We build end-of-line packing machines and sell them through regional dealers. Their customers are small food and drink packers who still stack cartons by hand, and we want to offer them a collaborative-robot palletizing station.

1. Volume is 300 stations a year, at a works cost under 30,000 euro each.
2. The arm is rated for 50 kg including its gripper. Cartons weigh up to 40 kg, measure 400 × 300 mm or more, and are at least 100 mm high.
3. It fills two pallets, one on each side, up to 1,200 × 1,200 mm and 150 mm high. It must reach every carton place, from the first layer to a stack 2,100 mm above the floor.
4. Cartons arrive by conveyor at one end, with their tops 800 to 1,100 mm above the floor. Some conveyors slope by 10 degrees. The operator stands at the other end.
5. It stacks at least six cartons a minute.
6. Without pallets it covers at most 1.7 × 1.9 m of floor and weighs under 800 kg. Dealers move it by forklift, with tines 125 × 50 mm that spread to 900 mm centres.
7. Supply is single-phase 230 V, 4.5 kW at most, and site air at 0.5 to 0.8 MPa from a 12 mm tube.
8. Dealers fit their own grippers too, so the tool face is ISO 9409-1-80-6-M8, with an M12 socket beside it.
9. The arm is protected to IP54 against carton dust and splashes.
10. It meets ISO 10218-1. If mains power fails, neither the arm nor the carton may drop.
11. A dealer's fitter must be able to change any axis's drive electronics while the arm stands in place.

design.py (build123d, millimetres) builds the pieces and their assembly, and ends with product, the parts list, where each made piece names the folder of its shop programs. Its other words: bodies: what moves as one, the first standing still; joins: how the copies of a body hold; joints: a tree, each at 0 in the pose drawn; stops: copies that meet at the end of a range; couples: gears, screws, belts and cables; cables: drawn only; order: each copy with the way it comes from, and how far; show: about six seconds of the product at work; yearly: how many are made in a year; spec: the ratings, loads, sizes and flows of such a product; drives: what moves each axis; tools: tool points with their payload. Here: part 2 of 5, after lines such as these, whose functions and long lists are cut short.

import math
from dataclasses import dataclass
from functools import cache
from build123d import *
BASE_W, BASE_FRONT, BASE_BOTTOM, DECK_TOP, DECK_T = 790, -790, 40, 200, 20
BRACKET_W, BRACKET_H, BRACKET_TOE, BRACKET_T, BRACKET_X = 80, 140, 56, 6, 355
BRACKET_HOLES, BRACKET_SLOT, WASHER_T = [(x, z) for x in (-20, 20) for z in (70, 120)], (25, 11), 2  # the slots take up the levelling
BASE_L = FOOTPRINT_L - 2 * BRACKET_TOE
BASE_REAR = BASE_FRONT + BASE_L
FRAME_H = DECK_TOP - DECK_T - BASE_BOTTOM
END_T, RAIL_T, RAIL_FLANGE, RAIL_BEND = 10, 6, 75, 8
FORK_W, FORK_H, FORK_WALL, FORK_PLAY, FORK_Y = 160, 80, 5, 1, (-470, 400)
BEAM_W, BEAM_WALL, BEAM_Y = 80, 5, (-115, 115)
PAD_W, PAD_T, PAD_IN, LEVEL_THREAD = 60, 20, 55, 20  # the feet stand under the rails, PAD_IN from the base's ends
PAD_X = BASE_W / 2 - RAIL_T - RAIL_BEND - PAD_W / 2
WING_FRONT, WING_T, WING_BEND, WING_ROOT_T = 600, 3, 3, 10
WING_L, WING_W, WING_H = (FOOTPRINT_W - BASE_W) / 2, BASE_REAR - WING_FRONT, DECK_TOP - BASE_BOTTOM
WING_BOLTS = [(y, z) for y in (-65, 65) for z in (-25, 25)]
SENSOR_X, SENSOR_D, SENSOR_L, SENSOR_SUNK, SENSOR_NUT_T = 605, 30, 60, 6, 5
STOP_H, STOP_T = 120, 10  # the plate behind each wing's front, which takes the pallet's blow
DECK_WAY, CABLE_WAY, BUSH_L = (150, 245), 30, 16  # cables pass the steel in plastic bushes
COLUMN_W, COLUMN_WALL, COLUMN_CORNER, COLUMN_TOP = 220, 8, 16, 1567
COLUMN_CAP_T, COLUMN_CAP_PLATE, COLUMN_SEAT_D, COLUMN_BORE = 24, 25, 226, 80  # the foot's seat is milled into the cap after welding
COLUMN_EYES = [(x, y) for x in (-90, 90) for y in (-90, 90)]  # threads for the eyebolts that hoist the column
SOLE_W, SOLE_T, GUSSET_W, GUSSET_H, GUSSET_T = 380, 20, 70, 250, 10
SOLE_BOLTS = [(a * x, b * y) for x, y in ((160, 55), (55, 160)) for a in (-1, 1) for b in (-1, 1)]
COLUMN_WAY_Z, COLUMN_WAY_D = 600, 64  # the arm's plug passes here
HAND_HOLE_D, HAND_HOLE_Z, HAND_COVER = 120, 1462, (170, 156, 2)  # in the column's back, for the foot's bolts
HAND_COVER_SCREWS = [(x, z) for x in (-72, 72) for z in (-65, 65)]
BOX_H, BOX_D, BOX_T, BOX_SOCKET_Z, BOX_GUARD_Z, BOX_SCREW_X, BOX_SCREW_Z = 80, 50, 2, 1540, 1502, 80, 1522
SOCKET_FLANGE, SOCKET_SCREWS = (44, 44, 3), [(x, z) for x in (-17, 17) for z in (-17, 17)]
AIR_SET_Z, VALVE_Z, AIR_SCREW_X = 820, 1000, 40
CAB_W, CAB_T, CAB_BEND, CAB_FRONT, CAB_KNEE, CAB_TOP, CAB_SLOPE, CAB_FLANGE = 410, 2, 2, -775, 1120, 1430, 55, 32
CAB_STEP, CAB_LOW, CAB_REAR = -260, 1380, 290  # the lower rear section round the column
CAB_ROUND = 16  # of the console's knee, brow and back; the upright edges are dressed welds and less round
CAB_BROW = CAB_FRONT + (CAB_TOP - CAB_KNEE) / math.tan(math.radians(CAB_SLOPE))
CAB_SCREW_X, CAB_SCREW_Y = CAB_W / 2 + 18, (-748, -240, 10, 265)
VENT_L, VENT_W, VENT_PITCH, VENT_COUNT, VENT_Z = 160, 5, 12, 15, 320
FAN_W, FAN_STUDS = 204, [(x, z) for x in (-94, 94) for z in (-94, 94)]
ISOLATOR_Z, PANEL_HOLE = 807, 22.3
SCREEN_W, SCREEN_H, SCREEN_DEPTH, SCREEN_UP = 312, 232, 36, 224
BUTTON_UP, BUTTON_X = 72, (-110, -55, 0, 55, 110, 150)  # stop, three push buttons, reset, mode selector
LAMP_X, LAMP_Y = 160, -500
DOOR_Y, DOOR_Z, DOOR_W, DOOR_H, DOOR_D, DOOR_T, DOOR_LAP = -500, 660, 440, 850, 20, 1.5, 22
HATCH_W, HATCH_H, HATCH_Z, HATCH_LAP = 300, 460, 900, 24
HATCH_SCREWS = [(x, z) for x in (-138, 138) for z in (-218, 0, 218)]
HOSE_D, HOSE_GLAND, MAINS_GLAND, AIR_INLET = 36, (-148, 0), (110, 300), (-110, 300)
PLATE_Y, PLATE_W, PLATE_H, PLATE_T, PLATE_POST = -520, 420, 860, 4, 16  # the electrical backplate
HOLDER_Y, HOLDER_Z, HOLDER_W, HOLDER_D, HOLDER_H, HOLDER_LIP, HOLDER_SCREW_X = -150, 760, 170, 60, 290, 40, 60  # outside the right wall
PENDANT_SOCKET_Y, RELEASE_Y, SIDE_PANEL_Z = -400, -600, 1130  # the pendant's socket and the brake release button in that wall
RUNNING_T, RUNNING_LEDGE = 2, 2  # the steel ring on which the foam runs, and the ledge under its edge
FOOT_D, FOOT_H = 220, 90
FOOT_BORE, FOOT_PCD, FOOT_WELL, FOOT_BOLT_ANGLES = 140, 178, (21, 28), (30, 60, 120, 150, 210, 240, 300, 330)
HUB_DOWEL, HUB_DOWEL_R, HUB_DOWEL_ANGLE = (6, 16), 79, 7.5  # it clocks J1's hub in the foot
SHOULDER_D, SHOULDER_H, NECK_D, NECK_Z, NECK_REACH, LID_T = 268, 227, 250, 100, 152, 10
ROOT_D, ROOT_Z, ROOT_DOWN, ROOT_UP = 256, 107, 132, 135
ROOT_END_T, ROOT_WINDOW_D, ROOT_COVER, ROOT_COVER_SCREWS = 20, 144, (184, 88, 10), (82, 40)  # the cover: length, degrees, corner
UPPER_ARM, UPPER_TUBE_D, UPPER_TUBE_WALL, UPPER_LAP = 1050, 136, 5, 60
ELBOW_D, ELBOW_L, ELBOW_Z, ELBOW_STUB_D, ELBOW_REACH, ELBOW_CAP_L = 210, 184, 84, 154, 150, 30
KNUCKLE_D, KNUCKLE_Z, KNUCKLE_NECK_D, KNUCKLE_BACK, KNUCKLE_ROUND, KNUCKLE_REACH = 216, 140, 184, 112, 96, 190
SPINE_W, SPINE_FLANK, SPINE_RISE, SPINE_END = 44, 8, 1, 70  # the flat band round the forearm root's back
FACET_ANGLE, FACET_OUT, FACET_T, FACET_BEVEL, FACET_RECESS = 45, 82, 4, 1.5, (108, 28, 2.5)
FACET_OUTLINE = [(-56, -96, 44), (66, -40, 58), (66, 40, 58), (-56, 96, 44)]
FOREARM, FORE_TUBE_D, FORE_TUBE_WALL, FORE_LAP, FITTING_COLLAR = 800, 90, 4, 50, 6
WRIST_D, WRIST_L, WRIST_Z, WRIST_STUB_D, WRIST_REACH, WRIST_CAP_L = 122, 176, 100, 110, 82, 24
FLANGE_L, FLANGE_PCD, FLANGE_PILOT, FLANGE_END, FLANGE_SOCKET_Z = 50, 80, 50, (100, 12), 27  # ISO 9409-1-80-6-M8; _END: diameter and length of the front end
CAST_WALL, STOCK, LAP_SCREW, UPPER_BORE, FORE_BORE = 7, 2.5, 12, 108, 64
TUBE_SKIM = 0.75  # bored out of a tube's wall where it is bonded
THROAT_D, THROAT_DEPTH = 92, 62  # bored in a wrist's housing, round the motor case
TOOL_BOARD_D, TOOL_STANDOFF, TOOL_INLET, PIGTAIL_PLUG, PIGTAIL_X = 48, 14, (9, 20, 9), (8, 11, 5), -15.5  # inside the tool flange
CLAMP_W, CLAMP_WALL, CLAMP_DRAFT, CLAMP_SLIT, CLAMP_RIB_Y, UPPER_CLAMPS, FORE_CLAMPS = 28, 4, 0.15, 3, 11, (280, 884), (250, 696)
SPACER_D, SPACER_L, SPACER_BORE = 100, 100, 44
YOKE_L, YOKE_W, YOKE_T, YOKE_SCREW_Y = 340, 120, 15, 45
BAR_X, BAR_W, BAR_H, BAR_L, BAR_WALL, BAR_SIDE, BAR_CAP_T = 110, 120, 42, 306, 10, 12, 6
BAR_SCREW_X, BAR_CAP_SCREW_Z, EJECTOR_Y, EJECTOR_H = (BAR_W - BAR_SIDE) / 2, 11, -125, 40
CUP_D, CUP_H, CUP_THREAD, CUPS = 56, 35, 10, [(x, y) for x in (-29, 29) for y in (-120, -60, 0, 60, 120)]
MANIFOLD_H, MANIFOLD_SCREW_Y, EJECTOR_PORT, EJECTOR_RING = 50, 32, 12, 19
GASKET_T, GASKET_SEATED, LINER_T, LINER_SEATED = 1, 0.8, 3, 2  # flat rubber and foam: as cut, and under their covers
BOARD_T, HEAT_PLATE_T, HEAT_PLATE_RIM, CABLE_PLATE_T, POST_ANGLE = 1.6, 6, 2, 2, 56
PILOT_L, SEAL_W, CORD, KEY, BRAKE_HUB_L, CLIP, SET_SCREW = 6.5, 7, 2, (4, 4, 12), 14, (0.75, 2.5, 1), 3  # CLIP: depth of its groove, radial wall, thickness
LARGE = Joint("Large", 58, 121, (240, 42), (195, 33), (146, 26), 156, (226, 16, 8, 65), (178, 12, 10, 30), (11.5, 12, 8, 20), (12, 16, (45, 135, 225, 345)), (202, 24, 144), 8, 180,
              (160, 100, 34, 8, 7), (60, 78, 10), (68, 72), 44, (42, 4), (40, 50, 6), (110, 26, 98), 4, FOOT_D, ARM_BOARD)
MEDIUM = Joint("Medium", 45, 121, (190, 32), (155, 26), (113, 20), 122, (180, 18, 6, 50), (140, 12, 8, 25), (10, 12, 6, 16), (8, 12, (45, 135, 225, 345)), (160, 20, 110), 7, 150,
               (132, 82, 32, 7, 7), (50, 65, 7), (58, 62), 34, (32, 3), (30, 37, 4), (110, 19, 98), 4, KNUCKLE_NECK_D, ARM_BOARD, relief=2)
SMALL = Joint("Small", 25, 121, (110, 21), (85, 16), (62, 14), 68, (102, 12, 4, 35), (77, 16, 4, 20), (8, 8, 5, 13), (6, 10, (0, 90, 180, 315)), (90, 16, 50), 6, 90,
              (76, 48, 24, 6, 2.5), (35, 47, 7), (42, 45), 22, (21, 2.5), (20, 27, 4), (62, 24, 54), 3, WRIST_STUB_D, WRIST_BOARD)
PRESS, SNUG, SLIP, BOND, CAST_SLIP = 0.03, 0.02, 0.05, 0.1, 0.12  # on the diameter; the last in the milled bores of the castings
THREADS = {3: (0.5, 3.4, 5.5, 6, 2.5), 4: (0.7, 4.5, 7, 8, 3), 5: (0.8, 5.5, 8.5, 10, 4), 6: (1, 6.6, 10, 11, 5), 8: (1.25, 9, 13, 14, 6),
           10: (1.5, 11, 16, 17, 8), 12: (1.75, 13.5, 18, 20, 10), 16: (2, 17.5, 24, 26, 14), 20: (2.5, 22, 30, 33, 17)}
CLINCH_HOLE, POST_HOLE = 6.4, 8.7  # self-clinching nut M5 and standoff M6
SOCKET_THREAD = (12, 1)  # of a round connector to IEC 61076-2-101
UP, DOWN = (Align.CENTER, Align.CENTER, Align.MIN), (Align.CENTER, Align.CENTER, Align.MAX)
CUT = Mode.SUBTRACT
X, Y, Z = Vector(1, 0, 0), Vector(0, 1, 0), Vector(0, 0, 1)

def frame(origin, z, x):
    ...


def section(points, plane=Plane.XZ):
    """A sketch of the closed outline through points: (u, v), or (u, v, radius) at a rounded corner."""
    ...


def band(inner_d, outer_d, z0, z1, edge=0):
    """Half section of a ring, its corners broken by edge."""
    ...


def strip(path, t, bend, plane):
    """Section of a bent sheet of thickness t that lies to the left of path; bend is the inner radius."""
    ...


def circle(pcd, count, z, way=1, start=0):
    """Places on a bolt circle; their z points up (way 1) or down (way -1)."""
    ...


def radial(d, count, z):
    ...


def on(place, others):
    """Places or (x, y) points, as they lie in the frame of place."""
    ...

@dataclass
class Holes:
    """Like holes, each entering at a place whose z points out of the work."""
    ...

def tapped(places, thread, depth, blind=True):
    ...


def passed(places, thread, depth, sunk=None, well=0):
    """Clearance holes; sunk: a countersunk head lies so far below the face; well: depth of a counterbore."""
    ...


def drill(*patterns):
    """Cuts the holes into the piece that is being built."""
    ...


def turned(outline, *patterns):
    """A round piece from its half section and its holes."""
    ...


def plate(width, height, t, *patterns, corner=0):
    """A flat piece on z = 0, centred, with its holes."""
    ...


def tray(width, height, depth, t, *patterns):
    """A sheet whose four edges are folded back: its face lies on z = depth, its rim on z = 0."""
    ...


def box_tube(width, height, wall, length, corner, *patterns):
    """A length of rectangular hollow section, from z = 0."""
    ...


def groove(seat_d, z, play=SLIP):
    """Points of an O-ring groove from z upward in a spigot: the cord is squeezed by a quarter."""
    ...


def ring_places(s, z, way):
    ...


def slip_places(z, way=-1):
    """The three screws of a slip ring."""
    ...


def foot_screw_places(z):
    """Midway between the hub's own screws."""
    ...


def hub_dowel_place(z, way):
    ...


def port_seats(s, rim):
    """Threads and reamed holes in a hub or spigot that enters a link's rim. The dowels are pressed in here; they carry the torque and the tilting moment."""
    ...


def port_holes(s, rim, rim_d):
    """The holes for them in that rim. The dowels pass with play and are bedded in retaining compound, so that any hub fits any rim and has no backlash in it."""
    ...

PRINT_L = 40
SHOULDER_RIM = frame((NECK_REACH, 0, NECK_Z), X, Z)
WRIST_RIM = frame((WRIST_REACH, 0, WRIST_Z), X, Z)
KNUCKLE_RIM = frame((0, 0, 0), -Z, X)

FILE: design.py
ROOT_SPIGOT, ROOT_WINDOW = frame((ROOT_UP, 0, ROOT_Z), X, Z), Pos(0, 0, ROOT_Z + ROOT_D / 2)
ELBOW_SPIGOT, KNUCKLE_SPIGOT = frame((ELBOW_REACH, 0, ELBOW_Z), X, Z), frame((KNUCKLE_REACH, 0, KNUCKLE_Z), X, Z)
FACET = Pos(0, 0, KNUCKLE_Z) * Rot(0, FACET_ANGLE - 90, 0) * Pos(0, 0, FACET_OUT)
FACET_WAY, FACET_SCREWS = 72, [(x, side * y) for x, y in ((-38, 48), (36, 33)) for side in (-1, 1)]
# Caps: spigot diameter, screw circle, screw count, thread
LID, ELBOW_CAP, WRIST_CAP = (240, 254, 6, 4), (182, 196, 6, 4), (100, 111, 4, 3)
CAP_SPIGOT, WINDOW_DEPTH = 7, 34


def about(place, outline, mode=Mode.ADD):
    """Adds or cuts a round feature whose axis is the z of place."""
    plane = Plane(place)
    revolve(section(outline, Plane(plane.origin, plane.x_dir, -plane.y_dir)), Axis(plane.origin, plane.z_dir), mode=mode)


def seat_room(s, inner_r, throat_d=0):
    """The cored outline from a link's front, past the cartridge's seat, to the barrel's inner radius; throat_d, if the seat ring is bored."""
    bore, ring = s.ring[0] / 2 - STOCK, throat_d / 2 - STOCK if throat_d else s.ring_screws[0] / 2 - s.ring_screws[2] - 1.5
    return [(bore, s.seat - STOCK, 3), (ring, s.seat - STOCK), (ring, s.seat_back, 3), (inner_r, s.seat_back + 5, 3)]


def cap_room(cap, inner_r, end):
    """The same from there, through the rim that takes the cap, to the end of the print."""
    bore = cap[0] / 2 - STOCK
    return [(inner_r, end - 24, 5), (bore, end - 17, 5), (bore, end + PRINT_L), (0, end + PRINT_L)]


def bore_cut(d, depth, face_d=0):
    """A machined bore from z = 0 downward, with its lead-in."""
    mouth = max(d / 2 + 0.7, face_d / 2)
    return [(0, PRINT_L), (mouth, PRINT_L), (mouth, 0), *([(d / 2 + 0.7, 0)] if face_d else []), (d / 2, -0.7), (d / 2, -depth), (0, -depth)]


def bore_seat(s, face_d=0):
    """Cuts the cartridge's seat, and the recess for the running ring, into the link that is being built."""
    ledge = FRONT * Pos(0, 0, -RUNNING_T)
    about(FRONT, bore_cut(s.running_d, RUNNING_T, face_d), CUT)
    about(ledge, bore_cut(s.ring[0], s.seat - RUNNING_T), CUT)
    if s.relief:
        about(ledge, bore_cut(s.ring[0] + s.relief, s.spline[1] - RUNNING_T), CUT)


def lap_bore(tube_d, wall):
    return tube_d - 2 * (wall - TUBE_SKIM)


def spigot(tube_d, wall, lap):
    """The spigot on which a tube is bonded, from z = 0."""
    r = lap_bore(tube_d, wall) / 2 - BOND
    return [(r, 0), (r, lap - 1), (r - 1, lap)]


UPPER_SPIGOT, FORE_SPIGOT = spigot(UPPER_TUBE_D, UPPER_TUBE_WALL, UPPER_LAP), spigot(FORE_TUBE_D, FORE_TUBE_WALL, FORE_LAP)


def spigot_threads(place, tube_d, wall, lap):
    return tapped(on(place, radial(lap_bore(tube_d, wall), 4, lap - LAP_SCREW)), 6, 12, blind=False)


def seat_threads(s):
    _, _, d, length = s.ring_screws
    return tapped(ring_places(s, s.seat, -1), d, length - s.ring[1] - s.flange_t + 2)


def cap_places(cap, z):
    return circle(cap[1], cap[2], z, start=180 / cap[2])


def cap_threads(cap, z):
    return tapped(cap_places(cap, z), cap[3], 2.5 * cap[3])


FRONT = frame((0, 0, 0), -Z, X)
SHOULDER_FACE_D = LARGE.running_d + 4


@cache
def shoulder_outside():
    with BuildPart() as body:
        revolve(section([(0, 0), (SHOULDER_D / 2, 0, 4.5), (SHOULDER_D / 2, SHOULDER_H), (0, SHOULDER_H)]), Axis.Z)
        about(SHOULDER_RIM, band(0, NECK_D, 20 - NECK_REACH, 0))
    return body.part


@cache
def shoulder_room():
    inner, bore, port = SHOULDER_D / 2 - 9, LARGE.ring[0] / 2 - STOCK, LARGE.hub[0] / 2 - STOCK
    with BuildPart() as room:
        about(SHOULDER_RIM, [(0, PRINT_L), (port, PRINT_L), (port, -30), (NECK_D / 2 - 8, -36, 3), (NECK_D / 2 - 8, 45 - NECK_REACH), (0, 45 - NECK_REACH)])
        Cylinder(SHOULDER_D / 2 - 2, 2 * LARGE.seat_back + 18, mode=CUT)
        with Locations((0, 0, 10)):
            Box(2 * (NECK_REACH - 31), NECK_D, 60, align=DOWN, mode=CUT)
        revolve(section([(0, -PRINT_L), (SHOULDER_FACE_D / 2 - STOCK, -PRINT_L), (SHOULDER_FACE_D / 2 - STOCK, -STOCK), (bore, -STOCK), *seat_room(LARGE, inner), *cap_room(LID, inner, SHOULDER_H)]), Axis.Z)
        about(SHOULDER_RIM * Pos(11, 0), band(0, 30, -60, -10))  # the harness passes the seat ring here
    return room.part


def shoulder_holes():
    return [seat_threads(LARGE), cap_threads(LID, SHOULDER_H), *port_holes(LARGE, SHOULDER_RIM, NECK_D)]


def make_shoulder_housing():
    with BuildPart() as piece:
        add(shoulder_outside())
        add(shoulder_room(), mode=CUT)
        bore_seat(LARGE, SHOULDER_FACE_D)
        about(Pos(0, 0, SHOULDER_H), bore_cut(LID[0], CAP_SPIGOT + 1), CUT)
        about(SHOULDER_RIM, bore_cut(LARGE.hub[0], LARGE.hub[1] + 0.5), CUT)
        drill(*shoulder_holes())
    return piece.part


@cache
def root_outside():
    with BuildPart() as body:
        about(ROOT_SPIGOT, [(0, -ROOT_UP - ROOT_DOWN), (ROOT_D / 2, -ROOT_UP - ROOT_DOWN, 6), (ROOT_D / 2, 0, 9), *UPPER_SPIGOT, (0, UPPER_LAP)])
        Cylinder(NECK_D / 2, ROOT_Z, align=UP)
        split(bisect_by=Plane.XY)
    return body.part


@cache
def root_room():
    s, inner, way = LARGE, ROOT_D / 2 - CAST_WALL, UPPER_BORE / 2
    bore, ring = s.ring[0] / 2 - STOCK, seat_room(LARGE, 0)[1][0]
    with BuildPart() as room:
        about(ROOT_SPIGOT, [(0, 9 - ROOT_UP - ROOT_DOWN), (inner, 9 - ROOT_UP - ROOT_DOWN, 5), (inner, -ROOT_END_T, 5), (0, -ROOT_END_T)])
        split(bisect_by=Plane.XY.offset(9))
        revolve(section([(0, s.seat - 15), (NECK_D / 2 + 3, s.seat - 15), (NECK_D / 2 + 3, s.seat_back - 9, 3), (ROOT_D, s.seat_back - 9), (ROOT_D, s.seat_back), (0, s.seat_back)]), Axis.Z, mode=CUT)  # seat ring and bulkhead
        revolve(section([(0, -PRINT_L), (bore, -PRINT_L), (bore, s.seat - STOCK, 3), (ring, s.seat - STOCK), (ring, s.seat_back + 1), (0, s.seat_back + 1)]), Axis.Z)
        about(ROOT_SPIGOT, band(0, 2 * way, -2, UPPER_LAP + PRINT_L))
        with Locations(ROOT_SPIGOT * Pos(28, 0)):  # the harness passes behind the bulkhead
            Cylinder(23, ROOT_END_T + 3, align=DOWN)
        about(ROOT_WINDOW, band(0, ROOT_WINDOW_D - 2 * STOCK, -WINDOW_DEPTH, PRINT_L))
    return room.part


def root_cover_places(lift):
    """Round the window, lift above the barrel."""
    x, angle = ROOT_COVER_SCREWS
    return [Pos(a * x, 0, ROOT_Z) * Rot(b * angle, 0, 0) * Pos(0, 0, ROOT_D / 2 + lift) for a in (-1, 0, 1) for b in (-1, 0, 1) if a or b]


def root_holes():
    return [seat_threads(LARGE), tapped(root_cover_places(0), 4, CAST_WALL + 0.5, blind=False), spigot_threads(ROOT_SPIGOT, UPPER_TUBE_D, UPPER_TUBE_WALL, UPPER_LAP)]


def make_upper_arm_root():
    with BuildPart() as piece:
        add(root_outside())
        add(root_room(), mode=CUT)
        bore_seat(LARGE)
        about(ROOT_WINDOW, band(0, ROOT_WINDOW_D, -WINDOW_DEPTH, 1), CUT)  # the drive board comes out here
        drill(*root_holes())
    return piece.part


@cache
def elbow_outside():
    stub, barrel = ELBOW_STUB_D / 2, ELBOW_D / 2 - ELBOW_REACH
    with BuildPart() as body:
        revolve(section([(0, 0), (ELBOW_D / 2, 0, 4), (ELBOW_D / 2, ELBOW_L), (0, ELBOW_L)]), Axis.Z)
        about(ELBOW_SPIGOT, [(0, -ELBOW_REACH), (stub, -ELBOW_REACH), (stub, barrel + 8, 20), (UPPER_TUBE_D / 2, 0), *UPPER_SPIGOT, (0, UPPER_LAP)])
    return body.part


@cache
def elbow_room():
    inner, bore, stub, way = ELBOW_D / 2 - CAST_WALL, MEDIUM.ring[0] / 2 - STOCK, ELBOW_STUB_D / 2 - 8, UPPER_BORE / 2
    with BuildPart() as room:
        about(ELBOW_SPIGOT, [(0, 50 - ELBOW_REACH), (stub, 50 - ELBOW_REACH), (stub, -40, 10), (way, -4, 10), (way, UPPER_LAP + PRINT_L), (0, UPPER_LAP + PRINT_L)])
        Cylinder(ELBOW_D / 2 - 1, 2 * MEDIUM.seat_back + 18, mode=CUT)
        revolve(section([(0, -PRINT_L), (bore, -PRINT_L), *seat_room(MEDIUM, inner), *cap_room(ELBOW_CAP, inner, ELBOW_L)]), Axis.Z)
    return room.part


def elbow_holes():
    return [seat_threads(MEDIUM), cap_threads(ELBOW_CAP, ELBOW_L), spigot_threads(ELBOW_SPIGOT, UPPER_TUBE_D, UPPER_TUBE_WALL, UPPER_LAP)]


def make_elbow_housing():
    with BuildPart() as piece:
        add(elbow_outside())
        add(elbow_room(), mode=CUT)
        bore_seat(MEDIUM)
        about(Pos(0, 0, ELBOW_L), bore_cut(ELBOW_CAP[0], CAP_SPIGOT + 1), CUT)
        drill(*elbow_holes())
    return piece.part


def knuckle_outline(wall):
    """The forearm root's barrel from its domed back to the taper, wall inside its skin."""
    r, back = KNUCKLE_D / 2 - wall, wall - KNUCKLE_REACH - KNUCKLE_BACK
    return [(0, back), (r, back, KNUCKLE_ROUND - wall), (r, -105 - 0.4 * wall, 70 - wall)]


def spine_section(z, rise):
    """Of the band, z beside its middle and rise above the barrel's equator. Its ends run into the barrel."""
    r, back, plane = KNUCKLE_D / 2 + rise, -KNUCKLE_BACK - rise, Plane.XY.offset(KNUCKLE_Z + z)
    half = [(back, r, KNUCKLE_ROUND + rise), (SPINE_END - 30, r), (SPINE_END, r - SPINE_FLANK)]
    return section([*half, *[(x, -y, *corner) for x, y, *corner in reversed(half)]], plane)


@cache
def knuckle_outside():
    with BuildPart() as body:
        about(KNUCKLE_SPIGOT, [*knuckle_outline(0), (FORE_TUBE_D / 2 + 1, -22, 30), (FORE_TUBE_D / 2 + 1, 0), *FORE_SPIGOT, (0, FORE_LAP)])
        Cylinder(KNUCKLE_NECK_D / 2, KNUCKLE_Z, align=UP)
        flank = [(SPINE_W / 2, SPINE_RISE), (SPINE_W / 2 + SPINE_FLANK, SPINE_RISE - SPINE_FLANK)]
        loft([spine_section(z, rise) for z, rise in [*[(-z, rise) for z, rise in reversed(flank)], *flank]], ruled=True)
        split(bisect_by=Plane(FACET), keep=Keep.BOTTOM)
    return body.part


@cache
def knuckle_room():
    way, port, neck = FORE_BORE / 2, MEDIUM.hub[0] / 2 - STOCK, KNUCKLE_NECK_D / 2 - CAST_WALL
    with BuildPart() as room:
        about(KNUCKLE_SPIGOT, [*knuckle_outline(CAST_WALL), (way, -16, 20), (way, FORE_LAP + PRINT_L), (0, FORE_LAP + PRINT_L)])
        revolve(section([(0, -PRINT_L), (port, -PRINT_L), (port, 24), (neck, 32, 5), (neck, KNUCKLE_Z), (0, KNUCKLE_Z)]), Axis.Z)
        split(bisect_by=Plane(FACET).offset(-9), keep=Keep.BOTTOM)
        about(FACET, band(0, FACET_WAY, -12, PRINT_L))
    return room.part


def knuckle_holes():
    return [tapped(on(FACET, FACET_SCREWS), 4, 11, blind=False), *port_holes(MEDIUM, KNUCKLE_RIM, KNUCKLE_NECK_D), spigot_threads(KNUCKLE_SPIGOT, FORE_TUBE_D, FORE_TUBE_WALL, FORE_LAP)]


def make_forearm_root():
    with BuildPart() as piece:
        add(knuckle_outside())
        add(knuckle_room(), mode=CUT)
        about(KNUCKLE_RIM, bore_cut(MEDIUM.hub[0], MEDIUM.hub[1] + 0.5), CUT)
        drill(*knuckle_holes())
    return piece.part


@cache
def wrist_outside():
    with BuildPart() as body:
        revolve(section([(0, 0), (WRIST_D / 2, 0, 1.5), (WRIST_D / 2, WRIST_L), (0, WRIST_L)]), Axis.Z)
        about(WRIST_RIM, band(0, WRIST_STUB_D, -WRIST_REACH, 0))
        fillet(body.edges().filter_by(GeomType.BSPLINE), 5)
    return body.part


@cache
def wrist_room():
    inner, bore, port, stub = WRIST_D / 2 - 5.5, SMALL.ring[0] / 2 - STOCK, SMALL.hub[0] / 2 - STOCK, WRIST_STUB_D / 2 - CAST_WALL
    with BuildPart() as room:
        about(WRIST_RIM, [(0, PRINT_L), (port, PRINT_L), (port, -20), (stub, -26, 5), (stub, -WRIST_REACH), (0, -WRIST_REACH)])
        Cylinder(WRIST_D / 2 - 1, 2 * SMALL.seat_back, mode=CUT)
        revolve(section([(0, -PRINT_L), (bore, -PRINT_L), *seat_room(SMALL, inner, THROAT_D), *cap_room(WRIST_CAP, inner, WRIST_L)]), Axis.Z)
    return room.part


def wrist_holes():
    return [seat_threads(SMALL), cap_threads(WRIST_CAP, WRIST_L), *port_holes(SMALL, WRIST_RIM, WRIST_STUB_D)]


def make_wrist_housing():
    with BuildPart() as piece:
        add(wrist_outside())
        add(wrist_room(), mode=CUT)
        bore_seat(SMALL)
        about(FRONT, band(0, THROAT_D, -THROAT_DEPTH, 0), CUT)
        about(Pos(0, 0, WRIST_L), bore_cut(WRIST_CAP[0], CAP_SPIGOT + 1), CUT)
        about(WRIST_RIM, bore_cut(SMALL.hub[0], SMALL.hub[1] + 0.5), CUT)
        drill(*wrist_holes())
    return piece.part


CAP_GROOVE = -4.8


def cap_outline(cap, d, length, edge):
    r, inner = (cap[0] - CAST_SLIP) / 2, cap[0] / 2 - 5
    return [(inner, -CAP_SPIGOT), (r - 0.7, -CAP_SPIGOT), (r, 0.7 - CAP_SPIGOT), *groove(cap[0], CAP_GROOVE, CAST_SLIP), (r, 0), (d / 2, 0), (d / 2, length, edge), (0, length), (0, length - 4), (inner, length - 4, 3)]


def cap_holes(cap, length):
    return passed(cap_places(cap, length), cap[3], length, well=length - 4)


LID_SIZES, ELBOW_CAP_SIZES, WRIST_CAP_SIZES = (LID, SHOULDER_D, LID_T, 3), (ELBOW_CAP, ELBOW_D, ELBOW_CAP_L, 20), (WRIST_CAP, WRIST_D, WRIST_CAP_L, 5)


def make_cap(cap, d, length, edge):
    return turned(cap_outline(cap, d, length, edge), cap_holes(cap, length))


ROOT_COVER_T = 2


def make_root_cover(lift=LINER_SEATED, t=ROOT_COVER_T):
    """A sheet that is rolled to the barrel and lies lift above it; the foam liner has the same shape."""
    length, angle, corner = ROOT_COVER
    start = Plane(Pos(0, 0, ROOT_Z) * Rot(-angle / 2, 0, 0) * Plane.XZ.location)
    with BuildPart() as piece:
        r = ROOT_D / 2 + lift
        revolve(section([(-length / 2, r), (length / 2, r), (length / 2, r + t), (-length / 2, r + t)], start), Axis((0, 0, ROOT_Z), X), angle)
        fillet(piece.edges().sort_by(SortBy.LENGTH)[:4], corner)
        drill(passed(root_cover_places(lift + t), 4, t + 0.1))
    return piece.part


def facet_cover_holes():
    return passed(on(Pos(0, 0, FACET_T), FACET_SCREWS), 4, FACET_T, sunk=0)


def make_elbow_cover():
    with BuildPart() as piece:
        extrude(section(FACET_OUTLINE, Plane.XY), FACET_T, dir=Z)
        chamfer(piece.faces().sort_by(Axis.Z)[-1].edges(), FACET_BEVEL)
        with BuildSketch(Plane.XY.offset(FACET_T)):
            SlotOverall(*FACET_RECESS[:2], rotation=90)
        extrude(amount=-FACET_RECESS[2], mode=CUT)
        drill(facet_cover_holes())
    return piece.part


def make_elbow_gasket():
    with BuildPart() as piece:
        extrude(section(FACET_OUTLINE, Plane.XY), GASKET_T, dir=Z)
        drill(Holes([Pos(0, 0, GASKET_T)], FACET_WAY, GASKET_T), passed(on(Pos(0, 0, GASKET_T), FACET_SCREWS), 4, GASKET_T))
    return piece.part


UPPER_TUBE = (UPPER_TUBE_D, UPPER_TUBE_WALL, UPPER_ARM - ROOT_UP - ELBOW_REACH, UPPER_LAP)
FORE_TUBE = (FORE_TUBE_D, FORE_TUBE_WALL, FOREARM - KNUCKLE_REACH - WRIST_REACH - FITTING_COLLAR, FORE_LAP)


def tube_holes(d, wall, length, lap):
    return passed(radial(d, 4, lap - LAP_SCREW) + radial(d, 4, length - lap + LAP_SCREW), 6, wall + 1)


def tube_outline(d, wall, length, lap):
    """Both ends are bored for their spigots, with a lead-in."""
    r, seat = d / 2, lap_bore(d, wall) / 2
    end = [(r - wall, lap + 1), (seat, lap + 1), (seat, 1), (seat + 0.5, 0), (r, 0)]
    return [*end, *[(x, length - z) for x, z in reversed(end)]]


def make_arm_tube(*sizes):
    return turned(tube_outline(*sizes), tube_holes(*sizes))


def fitting_outline():
    """It enters the first wrist's rim like a hub, below z = 0, and carries the forearm tube above its collar."""
    r, face, way = (SMALL.hub[0] - CAST_SLIP) / 2, -SMALL.hub[1], SMALL.hub[2] / 2
    tube = [(r, z + FITTING_COLLAR) for r, z in FORE_SPIGOT]
    return [(way, face), (r - 1, face), (r, face + 1), (r, 0), (WRIST_STUB_D / 2, 0), (WRIST_STUB_D / 2, FITTING_COLLAR, 3), *tube, (FORE_BORE / 2, tube[-1][1]), (FORE_BORE / 2, FITTING_COLLAR), (way, 0)]


def fitting_holes():
    return [*port_seats(SMALL, Location()), spigot_threads(Pos(0, 0, FITTING_COLLAR), FORE_TUBE_D, FORE_TUBE_WALL, FORE_LAP)]


def make_forearm_fitting():
    return turned(fitting_outline(), *fitting_holes())


FOOT_FLOOR = FOOT_H - LARGE.hub[1]


def foot_outline():
    """A thick ring; J1's hub stands on the floor of its recess."""
    r, way, bore = FOOT_D / 2, FOOT_BORE / 2, LARGE.hub[0] / 2
    return [(way + 1, 0), (r - 1, 0), (r, 1), (r, FOOT_H), (bore + 0.7, FOOT_H), (bore, FOOT_H - 0.7), (bore, FOOT_FLOOR), (way + 1, FOOT_FLOOR), (way, FOOT_FLOOR - 1), (way, 1)]


def foot_bolts(z):
    """The arm's mounting face: eight M12 from below."""
    return [p for angle in FOOT_BOLT_ANGLES for p in circle(FOOT_PCD, 1, z, -1, angle)]


def foot_dowels(z, way):
    """A quarter turn apart, so that the arm goes on one way only."""
    return circle(FOOT_PCD, 4, z, way)[:2]


def foot_holes():
    """From below, and last the one in the recess."""
    return [Holes(foot_screw_places(0), THREADS[10][1], FOOT_FLOOR, well=FOOT_WELL), tapped(foot_bolts(0), 12, 30), Holes(foot_dowels(0, -1), 10.05, 16, blind=True, reamed=True),
            Holes(hub_dowel_place(FOOT_FLOOR, 1), HUB_DOWEL[0] + SLIP, HUB_DOWEL[1] / 2 + 2, blind=True, reamed=True)]


def make_arm_foot():
    return turned(foot_outline(), *foot_holes())


def flange_outline():
    """Its rim lies on z = 0, the tool face on z = -FLANGE_L."""
    r, bore, pilot, room, face = WRIST_STUB_D / 2, SMALL.hub[0] / 2, FLANGE_PILOT / 2, 30, -FLANGE_L
    end, step = FLANGE_END[0] / 2, face + FLANGE_END[1]  # some grippers centre on this end
    return [(0, face + 6), (pilot, face + 6), (pilot, face + 0.5), (pilot + 0.5, face), (end - 2, face), (end, face + 2), (end, step), (r - 1, step), (r, step + 1), (r, 0), (bore + 0.7, 0), (bore, -0.7),
            (bore, -SMALL.hub[1] - 0.5), (room, -SMALL.hub[1] - 0.5), (room, face + 12, 3), (0, face + 12)]


FLANGE_SOCKET = frame((0, -WRIST_STUB_D / 2, -FLANGE_SOCKET_Z), -Y, X)


def flange_holes():
    return [tapped(circle(FLANGE_PCD, 6, -FLANGE_L, -1), 8, 14), Holes(circle(FLANGE_PCD, 1, -FLANGE_L, -1, 30), 8, 10, blind=True, reamed=True),
            *port_holes(SMALL, Location(), WRIST_STUB_D), Holes([FLANGE_SOCKET], SOCKET_THREAD[0], 27, tapped=True, fine=SOCKET_THREAD[1])]


def make_tool_flange():
    return turned(flange_outline(), *flange_holes())


def make_small_socket():
    return turned([(0, -10), (6, -10), (6, 0), (7.5, 0), (7.5, 3), (5, 3), (5, 12), (0, 12)])


# The tool board hangs under J6's slip ring, and is pushed onto the plug of its short leads.
PIGTAIL = frame((PIGTAIL_X, PIGTAIL_PLUG[0] / 2, 0), -Z, Y)  # its socket for the tool socket's thin leads, underneath


def inlet_pins():
    """Plus and minus, then the six of the bus cable."""
    return on(Pos(0, 0, BOARD_T), [(0, 6.5), (0, 1.5)]), on(Pos(0, 0, BOARD_T), [(x, y) for y in (-4, -6) for x in (2, 0, -2)])


def pigtail_pins():
    return on(Pos(PIGTAIL_X, -1, BOARD_T), [(2 * k, 0) for k in range(-2, 3)])


def make_tool_board():
    return turned(band(0, TOOL_BOARD_D, 0, BOARD_T), Holes(slip_places(BOARD_T, 1), 3.2, BOARD_T), Holes(inlet_pins()[0], 2.2, BOARD_T))


def make_tool_inlet():
    return plate(*TOOL_INLET, corner=1)


EYE_R, CLAMP_LUG = HOSE_D / 2 + 1, CLAMP_SLIT / 2 + CLAMP_WALL


def hose_out(tube_d):
    """From the tube's axis to the hose's."""
    return tube_d / 2 + 2 * CLAMP_WALL + 3 + EYE_R


def clamp_screw_place(tube_d, y):
    return frame((-tube_d / 2 - CLAMP_WALL - 7, y, 0), Y if y > 0 else -Y, X)


def clamp_hole(tube_d):
    return passed([clamp_screw_place(tube_d, CLAMP_LUG)], 5, 2 * CLAMP_LUG)


def clamp_wall(near, far):
    """Section of a wall, with draft from the clamp's middle."""
    h = CLAMP_W / 2
    return [(near, 0), (near + CLAMP_DRAFT, -h), (far - CLAMP_DRAFT, -h), (far, 0), (far - CLAMP_DRAFT, h), (near + CLAMP_DRAFT, h)]


def moulded_clamp(tube_d):
    """A slit collar with two lugs, and an eye for the hose on two ribs."""
    r, eye = tube_d / 2, hose_out(tube_d)
    with BuildPart() as piece:
        revolve(section(clamp_wall(r, r + CLAMP_WALL)), Axis.Z)
        extrude(section([(-CLAMP_SLIT / 2, 0), (-CLAMP_SLIT / 2 - CLAMP_DRAFT, CLAMP_W / 2), (CLAMP_SLIT / 2 + CLAMP_DRAFT, CLAMP_W / 2), (CLAMP_SLIT / 2, 0),
                         (CLAMP_SLIT / 2 + CLAMP_DRAFT, -CLAMP_W / 2), (-CLAMP_SLIT / 2 - CLAMP_DRAFT, -CLAMP_W / 2)], Plane.YZ), tube_d, dir=-X, mode=CUT)
        about(Pos(eye, 0), clamp_wall(EYE_R, EYE_R + CLAMP_WALL))
        with BuildSketch():
            for side in (-1, 1):
                with Locations((-r - 1, side * (CLAMP_LUG - CLAMP_WALL / 2))):
                    Rectangle(CLAMP_WALL + 14, CLAMP_WALL, align=(Align.MAX, Align.CENTER))
                with Locations((r + 1, side * CLAMP_RIB_Y)):
                    Rectangle(eye - r - EYE_R + 1, 3, align=(Align.MIN, Align.CENTER))
        extrude(amount=CLAMP_W / 2, both=True, taper=math.degrees(math.atan(2 * CLAMP_DRAFT / CLAMP_W)))
    return piece.part


def make_hose_clamp(tube_d):
    with BuildPart() as piece:
        add(moulded_clamp(tube_d))
        drill(clamp_hole(tube_d))
    return piece.part


# ---- Gripper: two suction bars on a yoke
def spacer_outline():
    r, pilot, bore = SPACER_D / 2, (FLANGE_PILOT - SLIP) / 2, SPACER_BORE / 2
    return [(bore, -SPACER_L), (r - 1, -SPACER_L), (r, 1 - SPACER_L), (r, -1), (r - 1, 0), (pilot, 0), (pilot, 4.5), (pilot - 0.5, 5), (bore, 5)]


def spacer_holes():
    return [passed(circle(FLANGE_PCD, 6, -SPACER_L, -1), 8, SPACER_L, well=SPACER_L - 18), tapped(circle(FLANGE_PCD, 6, -SPACER_L, -1, 30), 8, 18),
            Holes(circle(FLANGE_PCD, 1, 0, 1, 30), 8.05, 10, blind=True, reamed=True)]


def make_gripper_spacer():
    return turned(spacer_outline(), *spacer_holes())


YOKE_BAR_SCREWS = [(a * BAR_X + b * BAR_SCREW_X, c * YOKE_SCREW_Y) for a in (-1, 1) for b in (-1, 1) for c in (-1, 1)]
MANIFOLD_SCREWS = [(0, -MANIFOLD_SCREW_Y), (0, MANIFOLD_SCREW_Y)]


def yoke_holes():
    return [passed(circle(FLANGE_PCD, 6, 0, -1, 30), 8, YOKE_T), passed(on(Pos(0, 0, YOKE_T), YOKE_BAR_SCREWS), 6, YOKE_T), tapped(on(Pos(-BAR_X, 0, YOKE_T), MANIFOLD_SCREWS), 5, YOKE_T, blind=False)]


def make_gripper_yoke():
    return plate(YOKE_L, YOKE_W, YOKE_T, *yoke_holes(), corner=6)


BAR_CAP_SCREWS = [(a * BAR_SCREW_X, b * BAR_CAP_SCREW_Z) for a in (-1, 1) for b in (-1, 1)]
BAR_ENDS = [frame((0, way * BAR_L / 2, 0), Y * way, X) for way in (-1, 1)]
BAR_ROOM, BAR_CORNER = (BAR_W - 2 * BAR_SIDE, BAR_H - 2 * BAR_WALL), 3
EJECTOR_SCREWS = [(-BAR_SCREW_X, 11), (BAR_SCREW_X, 11)]


def bar_holes():
    top, ejector = Pos(0, 0, BAR_H / 2), Pos(0, EJECTOR_Y, BAR_H / 2)
    return [tapped(on(frame((0, 0, -BAR_H / 2), -Z, X), CUPS), CUP_THREAD, BAR_WALL, blind=False), tapped(on(top, [(a * BAR_SCREW_X, b * YOKE_SCREW_Y) for a in (-1, 1) for b in (-1, 1)]), 6, 13),
            tapped(on(ejector, EJECTOR_SCREWS), 5, 12), Holes([ejector], EJECTOR_PORT, BAR_WALL), tapped([p for end in BAR_ENDS for p in on(end, BAR_CAP_SCREWS)], 4, 11)]


def make_suction_bar():
    with BuildPart() as piece:
        with BuildSketch(Plane.XZ):
            RectangleRounded(BAR_W, BAR_H, BAR_CORNER)
            RectangleRounded(*BAR_ROOM, BAR_CORNER, mode=CUT)
        extrude(amount=BAR_L / 2, both=True)
        drill(*bar_holes())
    return piece.part


def bar_cap_holes(t=BAR_CAP_T):
    return passed(on(Pos(0, 0, t), BAR_CAP_SCREWS), 4, t)


def make_bar_cap(t=BAR_CAP_T):
    return plate(BAR_W, BAR_H, t, bar_cap_holes(t), corner=BAR_CORNER)

def make_suction_cup():
    r = CUP_D / 2
    return turned([(2.5, BAR_WALL), (CUP_THREAD / 2, BAR_WALL), (CUP_THREAD / 2, 0), (12, 0), (12, -5), (r - 1, -11, 1.5), (r - 10, -16), (r, -22, 1.5), (r - 9, -27), (r, 1 - CUP_H), (r, -CUP_H), (r - 2.5, -CUP_H),
                   (r - 13, -27), (r - 6, -22), (r - 14, -16), (r - 8, -11.5), (2.5, -8)])


def ejector_holes():
    return passed(on(Pos(0, 0, 10), EJECTOR_SCREWS), 5, 10)


def make_ejector():
    with BuildPart() as piece:
        Box(BAR_W, 34, 10, align=UP)
        Box(84, 34, EJECTOR_H, align=UP)
        fillet(piece.edges().filter_by(Axis.X).group_by(Axis.Z)[-1], 5)
        about(frame((42, -5, 26), X, Z), [(0, 0), (6, 0), (6, 22), (11, 22), (11, 44, 3), (0, 44)])  # silencer
        revolve(section(band(EJECTOR_RING - 1.85 * CORD, EJECTOR_RING + 0.85 * CORD, 0, 0.75 * CORD)), Axis.Z, mode=CUT)  # groove for its O-ring
        drill(ejector_holes(), Holes([FRONT], EJECTOR_PORT, 20))
    return piece.part


def manifold_holes():
    return passed(on(Pos(0, 0, 6), MANIFOLD_SCREWS), 5, 6)


def make_manifold():
    with BuildPart() as piece:
        Box(46, 2 * MANIFOLD_SCREW_Y + 14, 6, align=UP)
        Cylinder(HOSE_D / 2 + 5, MANIFOLD_H, align=UP)
        drill(manifold_holes())
    return piece.part


# ---- Base
FRAME_Z = BASE_BOTTOM + FRAME_H / 2
BASE_MID, WING_MID = (BASE_FRONT + BASE_REAR) / 2, (WING_FRONT + BASE_REAR) / 2
CAB_SCREWS = [(a * CAB_SCREW_X, y) for a in (-1, 1) for y in CAB_SCREW_Y]
PAD_Y = BASE_FRONT + PAD_IN, BASE_REAR - PAD_IN


def deck_holes():
    top = Pos(0, -BASE_MID, DECK_T)
    return [Holes(on(top, [DECK_WAY]), CABLE_WAY, DECK_T), tapped(on(top, SOLE_BOLTS), 16, DECK_T, blind=False), tapped(on(top, CAB_SCREWS), 8, DECK_T, blind=False)]


def make_deck():
    return plate(BASE_W, BASE_L, DECK_T, *deck_holes())


def rail_holes():
    wing = frame((0, WING_MID, 0), X, Y)
    feet = [frame((PAD_X - BASE_W / 2, y, way * FRAME_H / 2), Z * way, X) for y in PAD_Y for way in (-1, 1)]
    return [passed(on(wing, WING_BOLTS), 10, RAIL_T), Holes([wing], CABLE_WAY, RAIL_T), passed(feet, LEVEL_THREAD, RAIL_T)]


def make_side_rail():
    """A channel whose back lies on x = 0; turned over, it serves the other side."""
    h = FRAME_H / 2
    with BuildPart() as piece:
        extrude(strip([(-RAIL_FLANGE, -h), (0, -h), (0, h), (-RAIL_FLANGE, h)], RAIL_T, RAIL_BEND, Plane.XZ.offset(-BASE_MID)), BASE_L / 2 - END_T, both=True)
        with BuildSketch(Plane.YZ):
            with Locations(*[(y + FORK_PLAY / 2, 0) for y in FORK_Y]):  # the pocket lies against one side
                RectangleRounded(FORK_W + FORK_PLAY, FORK_H + FORK_PLAY, 2 * FORK_WALL)
        extrude(amount=-RAIL_T, mode=CUT)
        drill(*rail_holes())
    return piece.part


def end_plate_holes():
    return tapped([Pos(a * BRACKET_X + x, z - FRAME_Z, END_T) for a in (-1, 1) for x, z in BRACKET_HOLES], 10, END_T, blind=False)


def make_end_plate():
    return plate(BASE_W, FRAME_H, END_T, end_plate_holes())


FORK_POCKET = (FORK_W, FORK_H, FORK_WALL, BASE_W, 2 * FORK_WALL)
CROSS_BEAM = (BEAM_W, FRAME_H, BEAM_WALL, BASE_W - 2 * RAIL_FLANGE, 2 * BEAM_WALL)


def make_fork_pocket():
    return box_tube(*FORK_POCKET)


def make_cross_beam():
    return box_tube(*CROSS_BEAM)


def pad_hole():
    return tapped([Pos(0, 0, PAD_T)], LEVEL_THREAD, PAD_T, blind=False)


def make_foot_pad():
    return plate(PAD_W, PAD_W, PAD_T, pad_hole())


def make_levelling_foot():
    with BuildPart() as piece:
        revolve(section([(0, 0), (40, 0), (40, 6), (14, 14), (LEVEL_THREAD / 2, 14), (LEVEL_THREAD / 2, 85), (0, 85)]), Axis.Z)
        with BuildSketch(Plane.XY.offset(14)):
            RegularPolygon(12, 6, major_radius=False)
        extrude(amount=8)
    return piece.part


BRACKET_SLOTS = on(frame((0, -BRACKET_T, 0), -Y, X), BRACKET_HOLES)


def make_anchor_bracket():
    """On its feet alone the station stands 2400 N m, more than J2 gives. A stop by the brakes can ask 4500: each bracket takes an M12 floor anchor for 3 kN."""
    with BuildPart() as piece:
        extrude(strip([(-BRACKET_TOE, 0), (0, 0), (0, BRACKET_H)], BRACKET_T, RAIL_BEND, Plane.YZ), BRACKET_W / 2, both=True)
        with BuildSketch(*BRACKET_SLOTS):
            SlotOverall(*BRACKET_SLOT, rotation=90)
        extrude(amount=-BRACKET_T, mode=CUT)
        drill(passed([Pos(0, 18 - BRACKET_TOE, BRACKET_T)], 12, BRACKET_T))
    return piece.part


def sensor_places():
    """In both faces of a wing, which reaches along +x from the base's side: either may be the front."""
    return [frame((SENSOR_X - BASE_W / 2, way * WING_W / 2, WING_H / 2), Y * way, X) for way in (-1, 1)]


def make_wing_shell():
    w = WING_W / 2
    with BuildPart() as piece:
        extrude(strip([(w, 0), (w, WING_H), (-w, WING_H), (-w, 0)], WING_T, WING_BEND, Plane.YZ), WING_L, dir=X)
        drill(Holes(sensor_places(), SENSOR_D + 0.5, WING_T))
    return piece.part


def wing_root_holes():
    middle = Pos(0, FRAME_H / 2, WING_ROOT_T)
    return [Holes([middle], CABLE_WAY + 1, WING_ROOT_T), tapped(on(middle, WING_BOLTS), 10, WING_ROOT_T, blind=False)]


def make_wing_plate(t, *patterns):
    """Closes an end of the wing's shell."""
    w, h = WING_W / 2 - WING_T, WING_H - WING_T
    with BuildPart() as piece:
        extrude(section([(-w, 0), (w, 0), (w, h, WING_BEND + 1), (-w, h, WING_BEND + 1)], Plane.XY), t, dir=Z)
        drill(*patterns)
    return piece.part


def make_panel_unit(d, length, head):
    """A bought unit with a threaded barrel below z = 0; head is its half section above."""
    return turned([(0, -length), (d / 2, -length), (d / 2, 0), *head])


STOP_L = WING_L - WING_ROOT_T - WING_T


def make_pallet_stop():
    """Welded behind the wing's front and between its end plates; turned over, it serves the other wing."""
    sensor = Pos(SENSOR_X - BASE_W / 2 - WING_ROOT_T - STOP_L / 2, (WING_H - STOP_H) / 2, STOP_T)
    return plate(STOP_L, STOP_H, STOP_T, Holes([sensor], SENSOR_D + 0.5, STOP_T))


def make_pallet_sensor():
    """It is screwed in from inside, and looks out through the stop, sunk behind the face that a pallet strikes."""
    r = SENSOR_D / 2
    return turned([(0, -SENSOR_L), (r, -SENSOR_L), (r, -1), (r - 1, 0), (r - 3, 0), (r - 3, -1), (0, -1)])


def make_blanking_plug():
    return make_panel_unit(SENSOR_D, 12, [(18, 0), (18, 3, 1), (0, 3)])


# ---- Column
COLUMN_BOTTOM = DECK_TOP + SOLE_T
COLUMN_TUBE = (COLUMN_W, COLUMN_W, COLUMN_WALL, COLUMN_TOP - COLUMN_CAP_T - COLUMN_BOTTOM, COLUMN_CORNER)
COLUMN_FRONT, COLUMN_BACK = frame((0, -COLUMN_W / 2, 0), -Y, X), frame((0, COLUMN_W / 2, 0), Y, -X)
BOX_SCREWS = [(-BOX_SCREW_X, BOX_SCREW_Z), (BOX_SCREW_X, BOX_SCREW_Z)]
COLUMN_WAY, BOX_WAY, HAND_HOLE = COLUMN_FRONT * Pos(0, COLUMN_WAY_Z), COLUMN_FRONT * Pos(0, BOX_SCREW_Z), COLUMN_BACK * Pos(0, HAND_HOLE_Z)
AIR_SCREWS = [(-AIR_SCREW_X, 0), (AIR_SCREW_X, 0)]


def column_holes():
    """The first is the hand hole."""
    screws = on(COLUMN_FRONT, BOX_SCREWS) + on(HAND_HOLE, HAND_COVER_SCREWS) + [p for z in (AIR_SET_Z, VALVE_Z) for p in on(COLUMN_BACK * Pos(0, z), AIR_SCREWS)]
    tube, ways = Pos(0, 0, -COLUMN_BOTTOM), ((HAND_HOLE, HAND_HOLE_D), (COLUMN_WAY, COLUMN_WAY_D), (BOX_WAY, CABLE_WAY))
    return [*[Holes([tube * place], d, COLUMN_WALL) for place, d in ways], tapped(on(tube, screws), 5, COLUMN_WALL, blind=False)]


def make_column_tube():
    return box_tube(*COLUMN_TUBE, *column_holes())


def hand_cover_holes():
    return passed(on(Pos(0, 0, HAND_COVER[2]), HAND_COVER_SCREWS), 5, HAND_COVER[2])


def make_column_cover():
    return plate(*HAND_COVER, hand_cover_holes(), corner=10)


def sole_holes():
    return passed(on(Pos(0, 0, SOLE_T), SOLE_BOLTS), 16, SOLE_T)


def make_column_sole():
    return plate(SOLE_W, SOLE_W, SOLE_T, sole_holes(), Holes([Pos(0, 0, SOLE_T)], COLUMN_BORE, SOLE_T), corner=20)


def column_cap_holes():
    t = COLUMN_CAP_T
    return [passed([p * Rot(180, 0, 0) for p in foot_bolts(t)], 12, t), Holes(foot_dowels(t, 1), 10, 14, blind=True, reamed=True)]


def column_eye_holes():
    return tapped(on(Pos(0, 0, COLUMN_CAP_PLATE), COLUMN_EYES), 8, COLUMN_CAP_PLATE, blind=False)


def column_cap_blank():
    return plate(COLUMN_W, COLUMN_W, COLUMN_CAP_PLATE, Holes([Pos(0, 0, COLUMN_CAP_PLATE)], COLUMN_BORE, COLUMN_CAP_PLATE), corner=COLUMN_CORNER)


def make_column_cap():
    """The foot's bolts pass it from below, with their heads on steel; they are reached through the hand hole while the arm stands."""
    with BuildPart() as piece:
        add(column_cap_blank())
        revolve(section(band(0, COLUMN_SEAT_D, COLUMN_CAP_T, COLUMN_CAP_PLATE)), Axis.Z, mode=CUT)
        drill(column_eye_holes(), *column_cap_holes())
    return piece.part


def make_gusset():
    with BuildPart() as piece:
        extrude(section([(12, 0), (GUSSET_W, 0), (GUSSET_W, 15), (15, GUSSET_H), (0, GUSSET_H), (0, 12)], Plane.XY), GUSSET_T, dir=Z)
    return piece.part


BOX_W, BOX_Z = COLUMN_W - 2 * COLUMN_CORNER + 28, COLUMN_TOP - BOX_H / 2


def box_holes():
    face = Pos(0, -BOX_Z, BOX_D)
    socket = face * Pos(0, BOX_SOCKET_Z)
    return [passed(on(face, BOX_SCREWS), 5, BOX_T), Holes([socket], PANEL_HOLE, BOX_T), passed(on(socket, SOCKET_SCREWS), 3, BOX_T), Holes(on(face, [(0, BOX_GUARD_Z)]), SOCKET_THREAD[0] + 0.2, BOX_T)]


def make_junction_box():
    return tray(BOX_W, BOX_H, BOX_D, BOX_T, *box_holes())


def make_box_spacer():
    return turned(band(THREADS[5][1], 10, 0, BOX_D - BOX_T))


SOCKET_NOSE = [(13, 4), (13, 18), (10, 18), (10, 8), (0, 8)]


def socket_holes():
    return passed(on(Pos(0, 0, SOCKET_FLANGE[2]), SOCKET_SCREWS), 3, SOCKET_FLANGE[2])


def make_signal_socket():
    with BuildPart() as piece:
        add(plate(*SOCKET_FLANGE, socket_holes(), corner=4))
        add(make_panel_unit(22, 14, [(13, 0), *SOCKET_NOSE]))
    return piece.part


def make_pendant_socket():
    return make_panel_unit(22, 14, [(20, 0), (20, 3), *SOCKET_NOSE])


def air_unit_holes():
    return passed(on(Pos(0, 0, 4), AIR_SCREWS), 5, 4)


def make_air_set():
    """Shut-off valve, filter regulator with bowl and gauge, and pressure switch."""
    with BuildPart() as piece:
        Box(2 * AIR_SCREW_X + 20, 30, 4, align=UP)
        Box(60, 56, 64, align=UP)
        about(frame((0, 0, 36), Y, X), [(0, -110), (20, -110, 12), (22, -28), (17, -28), (17, 70, 3), (0, 70)])
        Cylinder(20, 78, align=UP)
        drill(air_unit_holes())
    return piece.part


def make_air_valve():
    with BuildPart() as piece:
        Box(2 * AIR_SCREW_X + 20, 30, 4, align=UP)
        Box(60, 70, 50, align=UP)
        with Locations((0, 55, 10)):
            Box(30, 40, 32, align=UP)
        drill(air_unit_holes())
    return piece.part


# ---- Cabinet. Its sheets are drawn where they stand.
CAB_INSIDE = CAB_W - 2 * CAB_T
CAB_FACE, CAB_BACK = frame((0, CAB_FRONT, 0), -Y, X), frame((0, CAB_REAR, 0), Y, -X)
SLOPE = Pos(0, CAB_FRONT, CAB_KNEE) * Rot(CAB_SLOPE, 0, 0)
BUTTONS = [(x, BUTTON_UP) for x in BUTTON_X]
LAMPS = [Pos(x, LAMP_Y, CAB_TOP) for x in (-LAMP_X, LAMP_X)]
INLET = CAB_FACE * Pos(0, VENT_Z)
FRONT_PATH = [(CAB_STEP, CAB_LOW), (CAB_STEP, CAB_TOP), (CAB_BROW, CAB_TOP), (CAB_FRONT, CAB_KNEE), (CAB_FRONT, DECK_TOP + 2 * CAB_T)]
REAR_PATH = [(CAB_REAR, DECK_TOP + 2 * CAB_T), (CAB_REAR, CAB_LOW), (CAB_STEP, CAB_LOW)]
SCREEN_WINDOW = (SCREEN_W + 1, SCREEN_H + 1)


def vents(middle):
    """Cuts a field of vent slots into the sheet that is being built, from the face in which middle lies."""
    with BuildSketch(middle, mode=Mode.PRIVATE) as slots:
        with GridLocations(0, VENT_PITCH, 1, VENT_COUNT):
            SlotOverall(VENT_L, VENT_W)
    extrude(slots.sketch, -CAB_T, mode=CUT)


def front_skin_holes():
    return [Holes(on(SLOPE, BUTTONS) + LAMPS + on(CAB_FACE, [(0, ISOLATOR_Z)]), PANEL_HOLE, CAB_T), Holes(on(INLET, FAN_STUDS), 4, CAB_T)]


def make_front_skin():
    with BuildPart() as piece:
        extrude(strip(FRONT_PATH, CAB_T, CAB_ROUND, Plane.YZ), CAB_INSIDE / 2, both=True)
        with Locations(SLOPE * Pos(0, SCREEN_UP)):
            Box(*SCREEN_WINDOW, 10, mode=CUT)
        drill(*front_skin_holes())
        vents(INLET)
    return piece.part


HATCH = CAB_BACK * Pos(0, HATCH_Z)
HOSE_PLACE, MAINS_PLACE, AIR_PLACE = Pos(*HOSE_GLAND, CAB_LOW), CAB_BACK * Pos(-MAINS_GLAND[0], MAINS_GLAND[1]), CAB_BACK * Pos(-AIR_INLET[0], AIR_INLET[1])


def make_rear_skin():
    with BuildPart() as piece:
        extrude(strip(REAR_PATH, CAB_T, CAB_BEND, Plane.YZ), CAB_INSIDE / 2, both=True)
        with BuildSketch(Plane.XY.offset(CAB_LOW)):
            RectangleRounded(COLUMN_W + 4, COLUMN_W + 4, COLUMN_CORNER + 2)
        extrude(amount=-CAB_T, mode=CUT)
        with BuildSketch(HATCH):
            RectangleRounded(HATCH_W - 2 * HATCH_LAP, HATCH_H - 2 * HATCH_LAP, 10)
        extrude(amount=-CAB_T, mode=CUT)
        drill(Holes(on(HATCH, HATCH_SCREWS), CLINCH_HOLE, CAB_T), Holes([HOSE_PLACE], 44.5, CAB_T), Holes([MAINS_PLACE, AIR_PLACE], PANEL_HOLE, CAB_T))
    return piece.part


BACKPLATE, RIGHT_WALL = frame((CAB_W / 2 - PLATE_POST - PLATE_T, PLATE_Y, DOOR_Z), -X, -Y), frame((CAB_W / 2, 0, 0), X, Y)
HOLDER, PENDANT_SOCKET, RELEASE = on(RIGHT_WALL, [(HOLDER_Y, HOLDER_Z), (PENDANT_SOCKET_Y, SIDE_PANEL_Z), (RELEASE_Y, SIDE_PANEL_Z)])
HOLDER_SCREWS = [(-HOLDER_SCREW_X, HOLDER_H - 15), (HOLDER_SCREW_X, HOLDER_H - 15)]
